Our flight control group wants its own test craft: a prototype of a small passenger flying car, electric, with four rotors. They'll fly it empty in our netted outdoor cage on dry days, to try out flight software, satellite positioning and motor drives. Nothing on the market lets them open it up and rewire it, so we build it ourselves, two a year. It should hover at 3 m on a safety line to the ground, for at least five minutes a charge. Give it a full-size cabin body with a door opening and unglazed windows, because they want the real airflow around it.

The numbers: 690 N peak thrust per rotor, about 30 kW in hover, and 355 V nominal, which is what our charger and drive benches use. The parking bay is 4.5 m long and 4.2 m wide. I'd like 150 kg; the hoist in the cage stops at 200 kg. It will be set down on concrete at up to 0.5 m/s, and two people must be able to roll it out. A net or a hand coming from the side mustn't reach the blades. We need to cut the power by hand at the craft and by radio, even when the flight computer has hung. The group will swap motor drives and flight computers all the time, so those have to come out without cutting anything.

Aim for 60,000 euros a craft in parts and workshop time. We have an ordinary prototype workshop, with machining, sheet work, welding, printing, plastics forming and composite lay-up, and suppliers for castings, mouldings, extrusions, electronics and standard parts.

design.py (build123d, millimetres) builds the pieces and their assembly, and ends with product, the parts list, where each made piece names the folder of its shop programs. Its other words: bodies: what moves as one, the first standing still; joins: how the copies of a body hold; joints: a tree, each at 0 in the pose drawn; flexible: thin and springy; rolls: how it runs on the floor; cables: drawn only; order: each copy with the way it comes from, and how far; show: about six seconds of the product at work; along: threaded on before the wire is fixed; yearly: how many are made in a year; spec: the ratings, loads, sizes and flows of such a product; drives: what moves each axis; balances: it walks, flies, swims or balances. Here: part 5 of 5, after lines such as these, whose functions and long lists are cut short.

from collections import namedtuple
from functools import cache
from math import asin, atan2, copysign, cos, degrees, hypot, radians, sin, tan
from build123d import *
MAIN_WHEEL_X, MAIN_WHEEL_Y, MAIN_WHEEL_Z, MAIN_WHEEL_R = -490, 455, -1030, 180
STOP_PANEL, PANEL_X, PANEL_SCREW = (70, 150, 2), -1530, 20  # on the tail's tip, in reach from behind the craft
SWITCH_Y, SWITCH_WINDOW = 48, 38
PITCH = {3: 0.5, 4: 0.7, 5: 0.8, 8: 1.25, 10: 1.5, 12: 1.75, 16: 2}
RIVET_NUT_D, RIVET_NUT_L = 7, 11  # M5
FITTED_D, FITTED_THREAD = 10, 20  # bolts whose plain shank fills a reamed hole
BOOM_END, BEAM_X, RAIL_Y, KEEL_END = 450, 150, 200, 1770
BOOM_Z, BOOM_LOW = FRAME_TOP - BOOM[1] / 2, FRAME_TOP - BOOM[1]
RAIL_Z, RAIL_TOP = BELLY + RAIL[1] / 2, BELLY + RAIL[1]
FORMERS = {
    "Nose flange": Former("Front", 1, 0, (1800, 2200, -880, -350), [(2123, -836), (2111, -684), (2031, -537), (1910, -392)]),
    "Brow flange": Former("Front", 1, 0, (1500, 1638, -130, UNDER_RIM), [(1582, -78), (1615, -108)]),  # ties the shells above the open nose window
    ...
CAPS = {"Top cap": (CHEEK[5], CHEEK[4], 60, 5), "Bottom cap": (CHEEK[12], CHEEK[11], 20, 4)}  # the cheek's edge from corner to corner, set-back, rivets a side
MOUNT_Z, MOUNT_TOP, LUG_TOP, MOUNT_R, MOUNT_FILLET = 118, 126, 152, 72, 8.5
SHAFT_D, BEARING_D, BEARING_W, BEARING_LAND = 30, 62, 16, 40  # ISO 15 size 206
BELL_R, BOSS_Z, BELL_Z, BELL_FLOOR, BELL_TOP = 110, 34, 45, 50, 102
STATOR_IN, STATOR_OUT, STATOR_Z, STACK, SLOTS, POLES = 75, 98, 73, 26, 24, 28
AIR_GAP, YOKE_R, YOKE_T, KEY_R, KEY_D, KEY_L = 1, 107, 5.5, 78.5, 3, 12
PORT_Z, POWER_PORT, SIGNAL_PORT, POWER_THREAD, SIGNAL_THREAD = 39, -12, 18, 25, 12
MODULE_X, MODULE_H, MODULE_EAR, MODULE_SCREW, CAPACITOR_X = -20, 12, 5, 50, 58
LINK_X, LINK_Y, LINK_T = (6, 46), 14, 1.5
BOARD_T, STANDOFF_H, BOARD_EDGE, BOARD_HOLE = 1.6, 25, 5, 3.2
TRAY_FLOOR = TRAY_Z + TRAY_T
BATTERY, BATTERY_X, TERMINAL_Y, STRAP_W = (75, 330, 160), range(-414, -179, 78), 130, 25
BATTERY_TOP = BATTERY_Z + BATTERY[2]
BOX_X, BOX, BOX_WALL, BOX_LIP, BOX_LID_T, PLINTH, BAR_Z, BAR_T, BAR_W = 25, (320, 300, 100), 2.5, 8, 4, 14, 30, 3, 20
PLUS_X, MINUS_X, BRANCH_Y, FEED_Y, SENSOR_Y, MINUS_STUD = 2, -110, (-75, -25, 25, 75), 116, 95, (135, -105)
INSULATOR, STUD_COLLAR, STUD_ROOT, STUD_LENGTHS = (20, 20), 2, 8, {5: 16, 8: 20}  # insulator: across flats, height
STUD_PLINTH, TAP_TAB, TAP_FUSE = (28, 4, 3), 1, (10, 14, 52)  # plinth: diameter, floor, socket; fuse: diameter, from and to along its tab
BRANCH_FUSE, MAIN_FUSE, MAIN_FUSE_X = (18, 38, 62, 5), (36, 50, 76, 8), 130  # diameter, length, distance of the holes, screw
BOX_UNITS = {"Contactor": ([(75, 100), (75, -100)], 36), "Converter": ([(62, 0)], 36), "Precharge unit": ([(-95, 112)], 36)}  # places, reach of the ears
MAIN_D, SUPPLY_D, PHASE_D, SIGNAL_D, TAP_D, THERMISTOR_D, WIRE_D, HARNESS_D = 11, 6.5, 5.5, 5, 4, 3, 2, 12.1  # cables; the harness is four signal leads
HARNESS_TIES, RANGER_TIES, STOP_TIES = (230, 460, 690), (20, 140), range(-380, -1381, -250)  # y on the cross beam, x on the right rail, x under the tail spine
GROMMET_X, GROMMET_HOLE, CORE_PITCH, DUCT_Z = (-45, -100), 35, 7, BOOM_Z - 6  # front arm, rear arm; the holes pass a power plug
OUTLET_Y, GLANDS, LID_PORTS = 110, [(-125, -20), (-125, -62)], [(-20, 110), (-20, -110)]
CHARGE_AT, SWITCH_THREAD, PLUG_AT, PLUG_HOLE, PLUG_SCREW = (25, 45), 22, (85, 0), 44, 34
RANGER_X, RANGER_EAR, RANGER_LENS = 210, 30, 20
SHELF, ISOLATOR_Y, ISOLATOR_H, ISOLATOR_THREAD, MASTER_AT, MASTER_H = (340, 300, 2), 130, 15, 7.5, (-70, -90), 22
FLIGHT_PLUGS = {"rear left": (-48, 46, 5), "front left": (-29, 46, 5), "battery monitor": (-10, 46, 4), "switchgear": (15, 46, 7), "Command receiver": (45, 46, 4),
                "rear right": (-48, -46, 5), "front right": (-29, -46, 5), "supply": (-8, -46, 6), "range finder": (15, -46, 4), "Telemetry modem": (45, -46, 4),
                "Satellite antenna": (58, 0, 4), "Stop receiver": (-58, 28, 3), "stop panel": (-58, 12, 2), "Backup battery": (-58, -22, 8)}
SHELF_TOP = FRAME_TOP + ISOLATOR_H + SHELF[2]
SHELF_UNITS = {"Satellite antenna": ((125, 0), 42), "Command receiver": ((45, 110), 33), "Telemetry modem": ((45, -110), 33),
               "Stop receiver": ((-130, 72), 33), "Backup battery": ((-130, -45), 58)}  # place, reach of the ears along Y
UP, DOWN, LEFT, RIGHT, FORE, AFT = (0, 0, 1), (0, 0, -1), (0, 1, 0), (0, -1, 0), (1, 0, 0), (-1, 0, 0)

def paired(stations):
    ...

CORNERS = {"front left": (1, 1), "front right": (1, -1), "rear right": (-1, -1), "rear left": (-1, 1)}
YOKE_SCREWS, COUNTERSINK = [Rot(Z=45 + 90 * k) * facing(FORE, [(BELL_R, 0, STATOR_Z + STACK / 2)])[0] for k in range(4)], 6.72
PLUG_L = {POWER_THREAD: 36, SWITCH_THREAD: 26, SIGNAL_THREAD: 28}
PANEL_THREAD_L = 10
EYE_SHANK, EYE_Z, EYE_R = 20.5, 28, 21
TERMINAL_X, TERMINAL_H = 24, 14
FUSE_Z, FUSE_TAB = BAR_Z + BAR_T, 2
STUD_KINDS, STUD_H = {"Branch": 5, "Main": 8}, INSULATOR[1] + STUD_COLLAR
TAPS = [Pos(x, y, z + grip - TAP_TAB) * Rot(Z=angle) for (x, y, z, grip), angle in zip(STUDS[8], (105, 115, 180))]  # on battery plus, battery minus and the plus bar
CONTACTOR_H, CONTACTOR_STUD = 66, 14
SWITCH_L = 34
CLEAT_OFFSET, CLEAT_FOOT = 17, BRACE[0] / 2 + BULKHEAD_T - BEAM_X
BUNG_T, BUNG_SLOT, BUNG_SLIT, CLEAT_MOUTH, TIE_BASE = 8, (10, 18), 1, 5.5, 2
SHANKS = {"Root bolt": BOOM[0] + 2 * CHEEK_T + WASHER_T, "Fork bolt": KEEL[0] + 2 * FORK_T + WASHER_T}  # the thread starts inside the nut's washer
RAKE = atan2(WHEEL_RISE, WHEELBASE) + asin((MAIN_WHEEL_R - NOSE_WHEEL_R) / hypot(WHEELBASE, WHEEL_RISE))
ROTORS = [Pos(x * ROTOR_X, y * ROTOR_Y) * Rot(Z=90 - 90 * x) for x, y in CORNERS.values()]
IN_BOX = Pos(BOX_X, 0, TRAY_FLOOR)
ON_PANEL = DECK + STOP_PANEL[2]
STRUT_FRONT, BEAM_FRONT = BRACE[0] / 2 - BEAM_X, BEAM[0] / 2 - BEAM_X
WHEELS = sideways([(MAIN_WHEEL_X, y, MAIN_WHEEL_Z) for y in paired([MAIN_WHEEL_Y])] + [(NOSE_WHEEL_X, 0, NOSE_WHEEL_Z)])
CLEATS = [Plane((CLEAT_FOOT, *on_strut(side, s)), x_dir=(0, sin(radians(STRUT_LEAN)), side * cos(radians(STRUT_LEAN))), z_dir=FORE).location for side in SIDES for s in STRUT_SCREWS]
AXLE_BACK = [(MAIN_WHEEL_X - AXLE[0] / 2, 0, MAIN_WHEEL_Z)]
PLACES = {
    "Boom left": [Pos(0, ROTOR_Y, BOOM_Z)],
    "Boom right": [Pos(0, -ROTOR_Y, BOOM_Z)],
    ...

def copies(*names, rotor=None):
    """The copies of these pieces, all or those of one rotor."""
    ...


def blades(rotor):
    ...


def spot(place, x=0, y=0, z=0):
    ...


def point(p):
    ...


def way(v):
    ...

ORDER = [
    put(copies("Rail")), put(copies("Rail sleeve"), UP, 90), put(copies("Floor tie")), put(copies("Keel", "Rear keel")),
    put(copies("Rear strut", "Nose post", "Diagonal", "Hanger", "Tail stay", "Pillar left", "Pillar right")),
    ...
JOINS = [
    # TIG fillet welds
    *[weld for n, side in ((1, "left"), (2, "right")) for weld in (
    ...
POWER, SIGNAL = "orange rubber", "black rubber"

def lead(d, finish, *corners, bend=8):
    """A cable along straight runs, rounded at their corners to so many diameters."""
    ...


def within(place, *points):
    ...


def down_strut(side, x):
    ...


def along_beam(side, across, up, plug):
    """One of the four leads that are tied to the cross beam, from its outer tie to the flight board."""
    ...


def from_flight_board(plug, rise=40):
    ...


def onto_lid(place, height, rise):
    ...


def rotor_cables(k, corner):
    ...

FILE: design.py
def battery_cables():
    z, top = BATTERY_TOP + TERMINAL_H / 2, PLINTH + CONTACTOR_H
    (plus_x, plus_y), (minus_x, minus_y) = BOX_UNITS["Contactor"][0]
    links = [lead(MAIN_D, POWER, (a + side * TERMINAL_X + 10, side * TERMINAL_Y, z), (b + side * TERMINAL_X - 10, side * TERMINAL_Y, z))
             for a, b, side in zip(BATTERY_X, BATTERY_X[1:], (1, -1, 1))]
    mains = [lead(MAIN_D, POWER, (x - TERMINAL_X, 10 - TERMINAL_Y, z), (x - TERMINAL_X, gland[1] - 10, z + 12), *within(IN_BOX, (*gland, z + 12 - TRAY_FLOOR), (*gland, 58), *rest), bend=3.3)
             for x, gland, rest in zip(BATTERY_X[::3], GLANDS, ([(60, -20, 58), (MAIN_FUSE_X - 7, -MAIN_FUSE[2] / 2, FUSE_Z + 9)], [(30, -62, 58), (PLUG_AT[0] - 10, -10, 82)]))]
    bars = [lead(SUPPLY_D, POWER, *within(IN_BOX, *corners)) for corners in (  # flat flexible bars 20 wide, drawn round
        [(MAIN_FUSE_X, MAIN_FUSE[2] / 2 + 6, FUSE_Z + 11), (MAIN_FUSE_X, 70, top - 4), (plus_x + CONTACTOR_STUD + 5, plus_y, top - 4)],
        [(plus_x - CONTACTOR_STUD - 5, plus_y, top - 4), (PLUS_X + 7, FEED_Y, top - 4), (PLUS_X + 7, FEED_Y, FUSE_Z + 9)],
        [(PLUG_AT[0] + 12, -10, 82), (MINUS_STUD[0], -60, top - 8), (MINUS_STUD[0], MINUS_STUD[1] + 6, FUSE_Z + 9)],
        [(MINUS_STUD[0] - 7, MINUS_STUD[1], FUSE_Z + 9), (MINUS_STUD[0] - 7, MINUS_STUD[1], top - 4), (minus_x + CONTACTOR_STUD + 5, minus_y, top - 4)],
        [(minus_x - CONTACTOR_STUD - 5, minus_y, top - 4), (0, -FEED_Y, top - 8), (MINUS_X + 7, -FEED_Y, FUSE_Z + 7)])]
    ((unit_x, unit_y),), under, converter, precharge = BOX_UNITS["Precharge unit"][0], BOX[2] + BOX_LID_T - PANEL_THREAD_L, PLINTH + 22, PLINTH + 30
    plus, minus, bar = (spot(tap, TAP_FUSE[2], 0, TAP_FUSE[0] / 2) for tap in TAPS)
    tapped_off = [lead(TAP_D, POWER, *within(IN_BOX, *corners)) for corners in (
        [plus, (112, 140, 25), (unit_x + 30, 140, 25), (unit_x, unit_y + 18, 25)], [bar, (unit_x + 29, bar.Y, bar.Z)],  # precharge, across the plus contactor
        [plus, (112, 106, plus.Z), (112, 106, plus.Z + 26), (80, 40, plus.Z + 26), (80, 40, converter)], [minus, (80, -40, 46), (80, 0, 46), (80, 25, converter)],  # converter
        *[[(80, y, converter), (CHARGE_AT[0], CHARGE_AT[1] + pin, 62), (CHARGE_AT[0], CHARGE_AT[1] + pin, under)] for y, pin in ((40, 4), (25, -4))])]  # charging socket
    (port_x, port_y), lane = LID_PORTS[0], under - 12
    wires = [lead(WIRE_D, "red rubber", *within(IN_BOX, *corners)) for pin in paired([1.5]) for corners in (  # 12 V runs under the lid, over the 355 V parts
        *[[(x - 28, y - copysign(10, y) + pin, 58), (0, y - copysign(25, y) + pin, lane), (port_x + pin, port_y, lane), (port_x + pin, port_y, under)] for x, y in BOX_UNITS["Contactor"][0]],
        [(PLUS_X + pin, SENSOR_Y, BAR_Z + 16), (port_x + pin, port_y - 3, lane), (port_x + pin, port_y - 3, under)],
        [(unit_x + 24, unit_y + 12 + pin, precharge), (port_x + pin, port_y + 3, lane - 15), (port_x + pin, port_y + 3, under)],
        [(40 + pin, -42, converter), (40 + pin, -42, lane), (port_x + pin, -port_y, lane), (port_x + pin, -port_y, under)])]
    return links + mains + bars + tapped_off + wires

def control_cables():
    def trunk(plug, side, x, *end):
        turn = spot(CLEATS[3 if side > 0 else 7], side * 125, CLEAT_OFFSET, x - CLEAT_FOOT)
        return lead(SIGNAL_D, SIGNAL, *along_beam(side, 1 if x == front else -1, -1, plug)[::-1], turn, down_strut(side, x)[1], *end)

    def on_shelf(d, finish, start, end):
        over = SHELF_TOP + STANDOFF_H + 29
        return lead(d, finish, (*start[:2], SHELF_TOP + start[2]), (*start[:2], over), (*end[:2], over), (*end[:2], SHELF_TOP + end[2]), bend=4)

    front, rear = (x + CORE_PITCH for x in GROMMET_X)
    (cell_x, cell_y), (plug_x, plug_y, _), (switch_x, switch_y), board = SHELF_UNITS["Backup battery"][0], FLIGHT_PLUGS["Backup battery"], MASTER_AT, STANDOFF_H + BOARD_T
    (socket, over), tied, contacts = from_flight_board("stop panel"), BOOM_LOW - TIE_BASE - 0.5 - SIGNAL_D / 2, ON_PANEL - SWITCH_L
    sockets = [spot(module, TERMINAL_X, 0, BATTERY[2] + 8) for module in PLACES["Battery module"]]
    return [
        trunk("switchgear", 1, front, *onto_lid(LID_PORTS[0], PLUG_L[SIGNAL_THREAD], 50)),
        trunk("battery monitor", 1, rear, (rear, 200, -835), (STRUT_FRONT, 60, -865), sockets[3] + (0, 0, 25), sockets[3]),
        trunk("supply", -1, rear, (rear, -200, -820), *onto_lid(LID_PORTS[1], PLUG_L[SIGNAL_THREAD], 90)),
        trunk("range finder", -1, front, *[(x, y, RAIL_TOP + TIE_BASE + 0.5 + SIGNAL_D / 2) for x, y in ((front + 20, -RAIL_Y), (RANGER_X, -RAIL_Y), (RANGER_X, 0))],
              (RANGER_X, 0, TRAY_FLOOR + 30)),
        *[lead(3, SIGNAL, a, a + (0, 0, 16), b + (0, 0, 16), b) for a, b in zip(sockets, sockets[1:])],
        *[on_shelf(3, SIGNAL, (*FLIGHT_PLUGS[name][:2], board), (x + 11, y, height)) for (name, ((x, y), _)), height in zip(SHELF_UNITS.items(), (24, 16, 16, 16))],
        on_shelf(WIRE_D, "red rubber", (cell_x + 11, cell_y - 8, 28), (switch_x - 8, switch_y, MASTER_H)),
        on_shelf(WIRE_D, "red rubber", (switch_x + 8, switch_y - 4, MASTER_H), (plug_x, plug_y - 8, board)),
        on_shelf(3, SIGNAL, (switch_x, switch_y + 4, MASTER_H), (plug_x, plug_y - 2, board)),
        on_shelf(3, SIGNAL, (cell_x + 11, cell_y, 28), (plug_x, plug_y + 5, board)),
        lead(SIGNAL_D, SIGNAL, socket, over, (-205, 30, over.Z), (-205, 30, tied - 25), (-275, 0, tied - 25), (-335, 0, tied), (STOP_TIES[-1] - 50, 0, tied),
             (PANEL_X + 4, SWITCH_Y, tied), (PANEL_X + 4, SWITCH_Y, contacts)),
        *[lead(WIRE_D, "red rubber", *[(PANEL_X - back, y, z) for y, z in ((SWITCH_Y, contacts), (SWITCH_Y, tied), (-SWITCH_Y, tied), (-SWITCH_Y, contacts))]) for back in (1, 5)]]


TETHER = lead(8, "white fabric", *[(AXLE_BACK[0][0] - EYE_Z - back, 0, z - back * tan(RAKE)) for back, z in (
    (0, MAIN_WHEEL_Z - EYE_R - 6), (0, MAIN_WHEEL_Z - MAIN_WHEEL_R + 4), (900, MAIN_WHEEL_Z - MAIN_WHEEL_R + 3))])


# ---- Bill of materials

def made(material, finish, *names, **more):
    return {name: {"folder": name.lower().replace(" ", "_"), "material": material, "finish": finish, **more} for name in names}


def standard(designation, *names):
    return {name: {"bought": designation, "finish": "stainless steel"} for name in names}


def bought(designation, material, finish, grams, *threads):
    return {"bought": designation, "material": material, "finish": finish, "grams": grams, **({"threads": list(threads)} if threads else {})}


def thread(male, d, pitch, z0, z1, x=0, y=0):
    return {"male": male, "d": d, "pitch": pitch, "from": [x, y, z0], "to": [x, y, z1]}


def panel_thread(d):
    return thread(True, d, 1.5 if d == POWER_THREAD else 1, 0, -PANEL_THREAD_L)


def yoke_thread(screw):
    mouth, floor = ([round(c, 4) for c in spot(screw, z=YOKE_R - BELL_R - depth)] for depth in (0, YOKE_T))
    return {"male": False, "d": 3, "pitch": PITCH[3], "from": mouth, "to": floor}


def terminals(x):
    return [thread(False, 4, PITCH[4], MODULE_H, MODULE_H - 10, x, y) for y in paired([LINK_Y])]


STATOR_KIT = "frameless outrunner motor stator 196 x 26, 24 slots, 350 V 10 kW, 18 kW peak, with thermistor"
THRUST_BEARING, TOP_BEARING = "angular contact ball bearing 7206-2RS 30 x 62 x 16", "creep-proof ball bearing 6206-2RS 30 x 62 x 16, two O-rings in its outer ring"
MAIN_WHEEL, NOSE_WHEEL = "five-spoke wheel with tyre 360 x 70", "wire wheel with tyre 300 x 44"
STUD_TERMINAL = "stud terminal M{} with steel collar, on a thermoset insulator, 1000 V"
ROTOR_PIECES = ("Motor bell", "Magnet ring", "Yoke screw", "Rotor shaft", "Magnet holder", "Encoder magnet", "Inner spacer", "Thrust bearing inner", "Top bearing inner",
                "Shaft locknut", "Hub post", "Hub half", "Hub screw", "Hub nut", "Hub washer", "Hub bolt")
WHEEL_BODIES = dict(zip(("left wheel", "right wheel", "nose wheel"), zip(copies("Main tyre", "Nose tyre"), copies("Main wheel", "Nose wheel"))))
PEAK_RPM, PEAK_THRUST = 3200, 690  # at 42 N m; a rotor lifts its quarter of the craft at about 2500 rpm and 25 N m


def turning(*angles):
    return {f"{corner} rotor": angle for corner, angle in zip(CORNERS, angles)}


product = {
    "name": "Four-rotor flying car prototype",
    "yearly": 2,
    "pieces": {
        **made("ASA", "white paint", "Front shell left", "Front shell right", "Rear shell left", "Rear shell right", "Cowl", "Tail deck", "Shoulder cover",
               "Roof left", "Roof right", "Guard top", "Guard bottom"),
        **made("ASA", "black plastic", *FORMERS, "Inner seam strip", "Outer seam strip", "Diaphragm"),
        **made("PC", "clear", "Switchgear lid"),
        **made("PA12", "white paint", "Root rib", "Stay rib", "Scoop left", "Scoop right", "Front strake left", "Front strake right", "Rear strake left", "Rear strake right"),
        **made("PA12", "dark grey plastic", "Switchgear box", "Cable cleat", "Lead comb", "Flight hood"),  # the box in a flame-retardant grade
        **made("aluminium 6061-T6", "black paint", "Boom left", "Boom right", "Main beam", "Cross beam", "Rail", "Floor tie", "Keel", "Rear keel", "Nose spine", "Middle spine",
               "Tail spine", "Outrigger", "Rear strut", "Nose post", "Diagonal", "Pillar left", "Pillar right", "Lifting eye", "Pod lug", "Rail sleeve", "Axle beam", "Axle saddle"),
        **made("aluminium 6061-T6", "light grey paint", "Hanger", "Tail stay"),
        **made("aluminium 6061-T6", "#2b2c2e paint", *CAPS),
        **made("aluminium 6061-T6", "aluminium", "Inverter case", "Inverter lid", "Stay spacer", "Wheel spacer", "Wheel collar", "Axle block", "Magnet holder"),
        **made("aluminium 5052-H32", "black paint", "Bulkhead", "Battery tray", "Battery strap", "Avionics shelf"),
        **made("aluminium 5052-H32", "white paint", "Floor pan", "Stop panel"),
        **made("aluminium 7075-T6", "#2b2c2e paint", "Arm cheek", "Stay plate", "Fork plate"),
        **made("aluminium 7075-T6", "aluminium", "Motor mount", "Stator carrier", "Motor bell", "Hub half", "Hub post", "Sleeve", "Inner spacer"),
        **made("alloy steel 42CrMo4", "zinc steel", "Rotor shaft", "Stub axle", "Nose axle", "Eye sleeve"),
        **made("copper", "copper", "Link bar", "Bus bar"),
        **made("rubber EPDM", "black rubber", "Boom bung", "Battery pad"),
        **made("foam", "black rubber", "Battery cushion", "Inverter gasket", "Box gasket"),
        **made("foam", "white plastic", "Ring foam"),
        **made("FR4", "green plastic", "Driver board", "Flight board"),

        "Stator": bought(STATOR_KIT, "electrical steel M270-35A", "dark grey paint", 1550),
        "Winding": bought(STATOR_KIT, "copper", "copper", 1050),
        "Magnet ring": bought("frameless outrunner motor rotor 214 x 28, 28 poles, N45SH magnets 2.5 on 5.5 of back iron", "steel", "nickel", 1070, *map(yoke_thread, YOKE_SCREWS)),
        "Thrust bearing inner": bought(THRUST_BEARING, "bearing steel 100Cr6", "steel", 65),
        "Thrust bearing outer": bought(THRUST_BEARING, "bearing steel 100Cr6", "steel", 135),
        "Top bearing inner": bought(TOP_BEARING, "bearing steel 100Cr6", "steel", 65),
        "Top bearing outer": bought(TOP_BEARING, "bearing steel 100Cr6", "steel", 135),
        "Wave spring": bought("wave spring washer for a 62 bearing, 5.5 high when free, 300 N at 3", "spring steel", "blackened steel", 4.5) | {"flexible": True},
        "Shaft locknut": bought("self-locking shaft nut KM6 M30 x 1.5", "steel", "blackened steel", 43, thread(False, SHAFT_D, 1.5, 0, 7)),
        "Encoder": bought("on-axis magnetic encoder 14 bit 3.3 V, with keyed socket and thermistor input", "aluminium", "black paint", 70),
        "Blade clockwise": bought("carbon propeller blade 610, clockwise, with collared shank", "carbon fibre", "dark grey paint", 240),
        "Blade anticlockwise": bought("carbon propeller blade 610, anticlockwise, with collared shank", "carbon fibre", "dark grey paint", 240),
        "Power module": bought("intelligent power module, three-phase bridge 600 V 100 A, with isolated gate drive, current outputs and thermal paste", "PBT-GF30", "white plastic", 210, *terminals(LINK_X[0])),
        "Gate header": bought("pin header 1 x 12, pitch 2.54", "brass", "black plastic", 1),
        "Link capacitor": bought("film capacitor 40 uF 500 V, potted in its case", "PBT-GF30", "blue plastic", 70, *terminals(LINK_X[1])),
        "Discharge resistor": bought("ceramic-cased power resistor 47 kohm 10 W 750 V, with insulated leads", "ceramic", "white plastic", 10),
        **dict.fromkeys(["Power connector", "Power outlet"], bought("keyed three-pole plug and panel socket M25, 600 V 80 A", "PA6-GF30", "light grey plastic", 55, panel_thread(POWER_THREAD))),
        **dict.fromkeys(["Signal connector", "Control socket"], bought("keyed eight-pole plug and panel socket M12", "brass", "nickel", 18, panel_thread(SIGNAL_THREAD))),
        "Battery module": bought("lithium polymer battery module 24S 89 V 11 Ah 220 A, with cell protection, monitor, thermistors and touch-proof terminals", "PC V0", "dark grey plastic", 7000),
        "Contactor": bought("sealed contactor 500 V 250 A, coil 12 V 2 W", "PA6-GF30", "black plastic", 400),
        "Precharge unit": bought("precharge relay with resistor 100 ohm 50 W, coil 12 V", "aluminium", "aluminium", 110),
        "Converter": bought("isolated fused DC converter 350 V to 12 V 60 W, with remote on", "aluminium", "aluminium", 200),
        "Main fuse": bought("bolted fuse 200 A 500 V", "ceramic", "white plastic", 150),
        "Tap fuse": bought("fuse 16 A 500 V, with M8 tab and crimp end", "ceramic", "white plastic", 12),
        **{f"{kind} insulator": bought(STUD_TERMINAL.format(d), "bakelite", "red plastic", 13, thread(False, 5, PITCH[5], 0, STUD_ROOT)) for kind, d in STUD_KINDS.items()},
        **{f"{kind} stud": bought(STUD_TERMINAL.format(d), "steel", "zinc steel", 2 * d, thread(True, d, PITCH[d], STUD_H, STUD_H + STUD_LENGTHS[d])) for kind, d in STUD_KINDS.items()},
        "Branch washer": bought("conical washer DIN 6796 M5", "spring steel", "zinc steel", 0.7),
        "Main washer": bought("conical washer DIN 6796 M8", "spring steel", "zinc steel", 3.1),
        "Charge socket": bought("keyed touch-proof charging socket M22 with cap, 500 V 16 A", "PA6-GF30", "orange plastic", 30, panel_thread(SWITCH_THREAD)),
        "Branch fuse": bought("bolted fuse 63 A 500 V", "ceramic", "white plastic", 35),
        "Current sensor": bought("Hall current sensor 300 A", "PBT-GF30", "blue plastic", 35),
        "Service plug": bought("service disconnect plug with socket 500 V 250 A", "PA6-GF30", "orange plastic", 200),
        "Stop button": bought("emergency stop button 22 mm, latching, normally closed, 24 V 3 A", "PA6", "red plastic", 45, panel_thread(SWITCH_THREAD)),
        "Arming key": bought("key switch 22 mm, 24 V 3 A", "zinc", "chrome", 55, panel_thread(SWITCH_THREAD)),
        "Avionics switch": bought("two-pole toggle switch 12 mm, locking lever, 24 V 10 A", "PBT-GF30", "black plastic", 25, panel_thread(SIGNAL_THREAD)),
        "Cable gland": bought("cable gland M25", "PA6", "black plastic", 15, panel_thread(POWER_THREAD)),
        **{name: bought(f"panel nut M{d}", "brass", "nickel", d // 2 - 1, thread(False, d, panel_thread(d)["pitch"], 0, 5))
           for name, d in (("Outlet nut", POWER_THREAD), ("Switch nut", SWITCH_THREAD), ("Charge nut", SWITCH_THREAD), ("Socket nut", SIGNAL_THREAD), ("Toggle nut", SIGNAL_THREAD))},
        "Range finder": bought("laser range finder 5 V 0.7 W", "ABS", "black plastic", 45, *[thread(False, 5, PITCH[5], 0, 12, x) for x in paired([RANGER_EAR])]),
        "Satellite antenna": bought("GNSS receiver with antenna and compass 5 V 0.5 W", "ASA", "white plastic", 90),
        "Command receiver": bought("radio command receiver 2.4 GHz 5 V 0.5 W", "ABS", "black plastic", 40),
        "Telemetry modem": bought("telemetry modem 920 MHz 5 V 1 W", "ABS", "black plastic", 40),
        "Stop receiver": bought("radio stop receiver 429 MHz 12 V 1 W, with relay contact", "ABS", "yellow plastic", 45),
        "Backup battery": bought("lithium battery pack 11.1 V 5 Ah, with protection, thermistor and 1 A charger", "ABS", "blue plastic", 350),
        "Isolator": bought("silicone gel isolator 20 x 15, M5 stud and thread, 3 N/mm", "silicone", "black rubber", 14, thread(True, 5, PITCH[5], 0, -10),
                           thread(False, 5, PITCH[5], ISOLATOR_H, ISOLATOR_H - ISOLATOR_THREAD)),
        "Grommet": bought("split grommet for a 35 mm hole", "rubber EPDM", "black rubber", 3),
        **dict.fromkeys(["Harness tie", "Lead tie"], bought("cable tie 4.8 with bonded base 20 x 20", "PA6", "black plastic", 2)),
        "Main wheel": bought(MAIN_WHEEL, "aluminium", "black paint", 850),
        "Main tyre": bought(MAIN_WHEEL, "rubber", "black rubber", 900),
        "Nose wheel": bought(NOSE_WHEEL, "aluminium", "grey paint", 480),
        "Nose tyre": bought(NOSE_WHEEL, "rubber", "black rubber", 420),
        "Tether eye": bought("swivel eye bolt M12, 750 kg in any direction", "stainless steel 316", "stainless steel", 180, thread(True, 12, PITCH[12], 0, -EYE_SHANK)),
        **dict.fromkeys(["Rivet nut", "Isolator nut"], bought("flush rivet nut M5", "steel", "zinc steel", 2, thread(False, 5, PITCH[5], 0, -RIVET_NUT_L))),
        **dict.fromkeys(["Driver standoff", "Flight standoff"], bought("hexagon standoff M3 x 25, male and female", "aluminium", "aluminium", 2,
                                                                       thread(True, 3, PITCH[3], 0, -5), thread(False, 3, PITCH[3], STANDOFF_H, STANDOFF_H - 9))),
        **dict.fromkeys(["Hub washer", "Axle washer"], bought("wedge-locking washer pair M8, 8.7 x 13.5 x 2", "stainless steel 316", "stainless steel", 1.2)),
        **dict.fromkeys(["Cover washer", "Pod washer", "Seam washer"], bought("EPDM-faced washer M5, 5.3 x 19 x 2.5", "stainless steel 304", "stainless steel", 2.5)),
        **{name: bought(f"close-tolerance hexagon bolt M10 x {shank + FITTED_THREAD}, plain shank {shank}", "alloy steel 42CrMo4", "zinc steel", 66,
                        thread(True, FITTED_D, PITCH[FITTED_D], -shank, -shank - FITTED_THREAD)) for name, shank in SHANKS.items()},
        "Encoder magnet": bought("diametrically magnetised disc magnet 8 x 3", "steel", "nickel", 1.1),
        # Screws without a locknut or a locking washer, and the eye bolt, have a nylon locking patch (DIN 267-28) that their names leave out
        **standard("BEARING 6003", "Wheel bearing inner", "Wheel bearing outer"),
        **standard("ISO7380 M5x10", "Insulator screw"),
        **standard("ISO7380 M5x12", "Floor screw", "Flange screw", "Bulkhead screw", "Rib screw", "Deck screw", "Panel screw", "Tray screw", "Unit screw", "Lid screw"),
        **standard("ISO7380 M5x16", "Cheek screw", "Roof screw", "Pod screw"),
        **standard("ISO7380 M5x20", "Seam bolt"),
        **standard("ISO7380 M5x25", "Stay bolt"),
        **standard("ISO7380 M5x8", "Strap screw", "Shelf screw"),
        **standard("ISO7380 M4x10", "Module screw", "Link screw", "Encoder screw", "Comb screw"),
        **standard("ISO7380 M3x8", "Driver screw", "Avionics screw"),
        **standard("ISO7380 M8x20", "Nose axle screw"),
        **standard("ISO7380 M3x10", "Hood screw"),
        **standard("ISO10642 M3x6", "Yoke screw"),
        **standard("ISO10642 M3x10", "Inverter screw"),
        **standard("ISO4762 M3x30", "Stator screw"),
        **standard("ISO4762 M4x16", "Plug screw"),
        **standard("ISO4762 M5x45", "Hub screw"),
        **standard("ISO4762 M8x20", "Motor screw"),
        **standard("ISO4762 M8x55", "Stub bolt"),
        **standard("ISO4762 M8x100", "Hub bolt"),
        **standard("ISO4762 M8x90", "Axle bolt"),
        **standard("ISO7089 M10", "Root washer", "Fork washer"),
        **standard("ISO4032 M5", "Branch nut"),
        **standard("ISO4032 M8", "Main nut"),
        **standard("ISO10511 M4", "Plug nut"),
        **standard("ISO7040 M5", "Stay nut", "Hub nut", "Seam nut"),
        **standard("ISO7040 M8", "Stub nut"),
        **standard("ISO7040 M10", "Root nut", "Fork nut"),
        **standard("ISO7040 M16", "Wheel nut"),
        **standard("CLINCH M3", "Shelf nut"),
        **standard("CLINCH M5", "Strap nut"),
        **standard("ISO2338 3x12", "Stator key"),
        **standard("ISO2338 5x12", "Mount dowel"),
        "Insert": {"bought": "INSERT M5x8"},
        "Cap rivet": {"bought": "RIVET 4x6", "material": "aluminium", "finish": "aluminium"},
    },
    "bodies": {
        "frame": ["Rail-1"],
        **{f"{corner} rotor": copies(*ROTOR_PIECES, rotor=k) + blades(k) for k, corner in enumerate(CORNERS)},
        **{name: [*parts, *copies("Wheel bearing outer")[2 * k:2 * k + 2]] for k, (name, parts) in enumerate(WHEEL_BODIES.items())},
    },
    "joins": JOINS,
    "joints": [
        *[{"name": f"{corner} rotor", "type": "hinge", "on": "frame", "moves": f"{corner} rotor", "at": point(spot(rotor, z=STATOR_Z + STACK / 2)), "axis": way((0, 0, -x * y))}
          for (corner, (x, y)), rotor in zip(CORNERS.items(), ROTORS)],
        *[{"name": name, "type": "hinge", "on": "frame", "moves": name, "at": point(spot(wheel)), "axis": way(LEFT)} for name, wheel in zip(WHEEL_BODIES, WHEELS)],
    ],
    "drives": [{"joint": f"{corner} rotor", "by": copies("Stator", "Magnet ring", rotor=k), "rated": 35, "peak": 47, "speed": 6 * PEAK_RPM, "brake": False} for k, corner in enumerate(CORNERS)],
    "balances": True,
    "rolls": {"along": [0, -1, 0], "wheels": [[name, tyre] for name, (tyre, _) in WHEEL_BODIES.items()]},
    # 355 V rail: four battery modules in series, 80 A in hover and 200 A at peak, on 35 mm2. Plus: main fuse, contactor (precharge across it),
    #   current sensor, bus bar, four 63 A fuses. Minus: service plug, contactor, bus bar. Neither pole touches the frame; motor mounts, inverter cases, arm
    #   cheeks, tray and stop panel are bonded to it by bare, masked faces under their bolts.
    # Taps: a 16 A fuse on each stud that a 2.5 mm2 wire leaves. They feed the precharge unit and, from the battery's side of the contactors, the
    #   converter and the charging socket, which takes 11 A with the craft disarmed.
    # Each motor: a 10 mm2 pair (50 A peak) from its outlet up the strut and through the boom to its inverter; three 6 mm2 phases (55 A peak) from the
    #   100 A power module to the winding. Its encoder and thermistor reach the driver board by the lead over the mount. There are no brakes and no fans.
    #   A resistor across each module's link screws discharges the capacitor once the contactors open or the inverter is unplugged.
    # 12 V rail: the converter, 5 A, which also charges the backup battery; the avionics switch turns both on. The flight board reads the backup's voltage
    #   and thermistor, and gives each driver board fused 12 V, CAN and a pulse line as second command path. Left and right have a CAN bus each, ended
    #   by 120 ohm in its two drivers. A fused 5 V rail and a serial line reach the satellite antenna, command receiver, telemetry modem, range finder
    #   and battery monitors.
    # Stop: fused 12 V reaches the contactor coils through the stop receiver's contact and, on the tail, the stop button and the arming key. The flight
    #   board latches their returns until that loop opens, switches the precharge relay and reads the current sensor, by the switchgear lead.
    # Crimped lugs and the plugs on the boards are left out, a lead of several cores is drawn as one, and the tether is cut short
    "cables": [*[cable for k, corner in enumerate(CORNERS) for cable in rotor_cables(k, corner)], *battery_cables(), *control_cables(), TETHER],
    "order": ORDER,
    "show": [{"move": {"roll": 1200}, "seconds": 2}, {"move": turning(720, 720, 720, 720), "seconds": 1.5},
             {"move": turning(3240, 3240, 3240, 3240), "seconds": 2, "steady": True}, {"move": turning(5040, 4320, 5040, 4320), "seconds": 1, "steady": True}],
    "spec": {"size": [3700, 3900, None], "grams": 150000, "volts": 355, "watts": 30000,
             "loads": [{"on": mount, "newtons": PEAK_THRUST, "way": way(UP), "at": point(spot(rotor, z=MOUNT_Z))} for mount, rotor in zip(copies("Motor mount"), ROTORS)]},
}
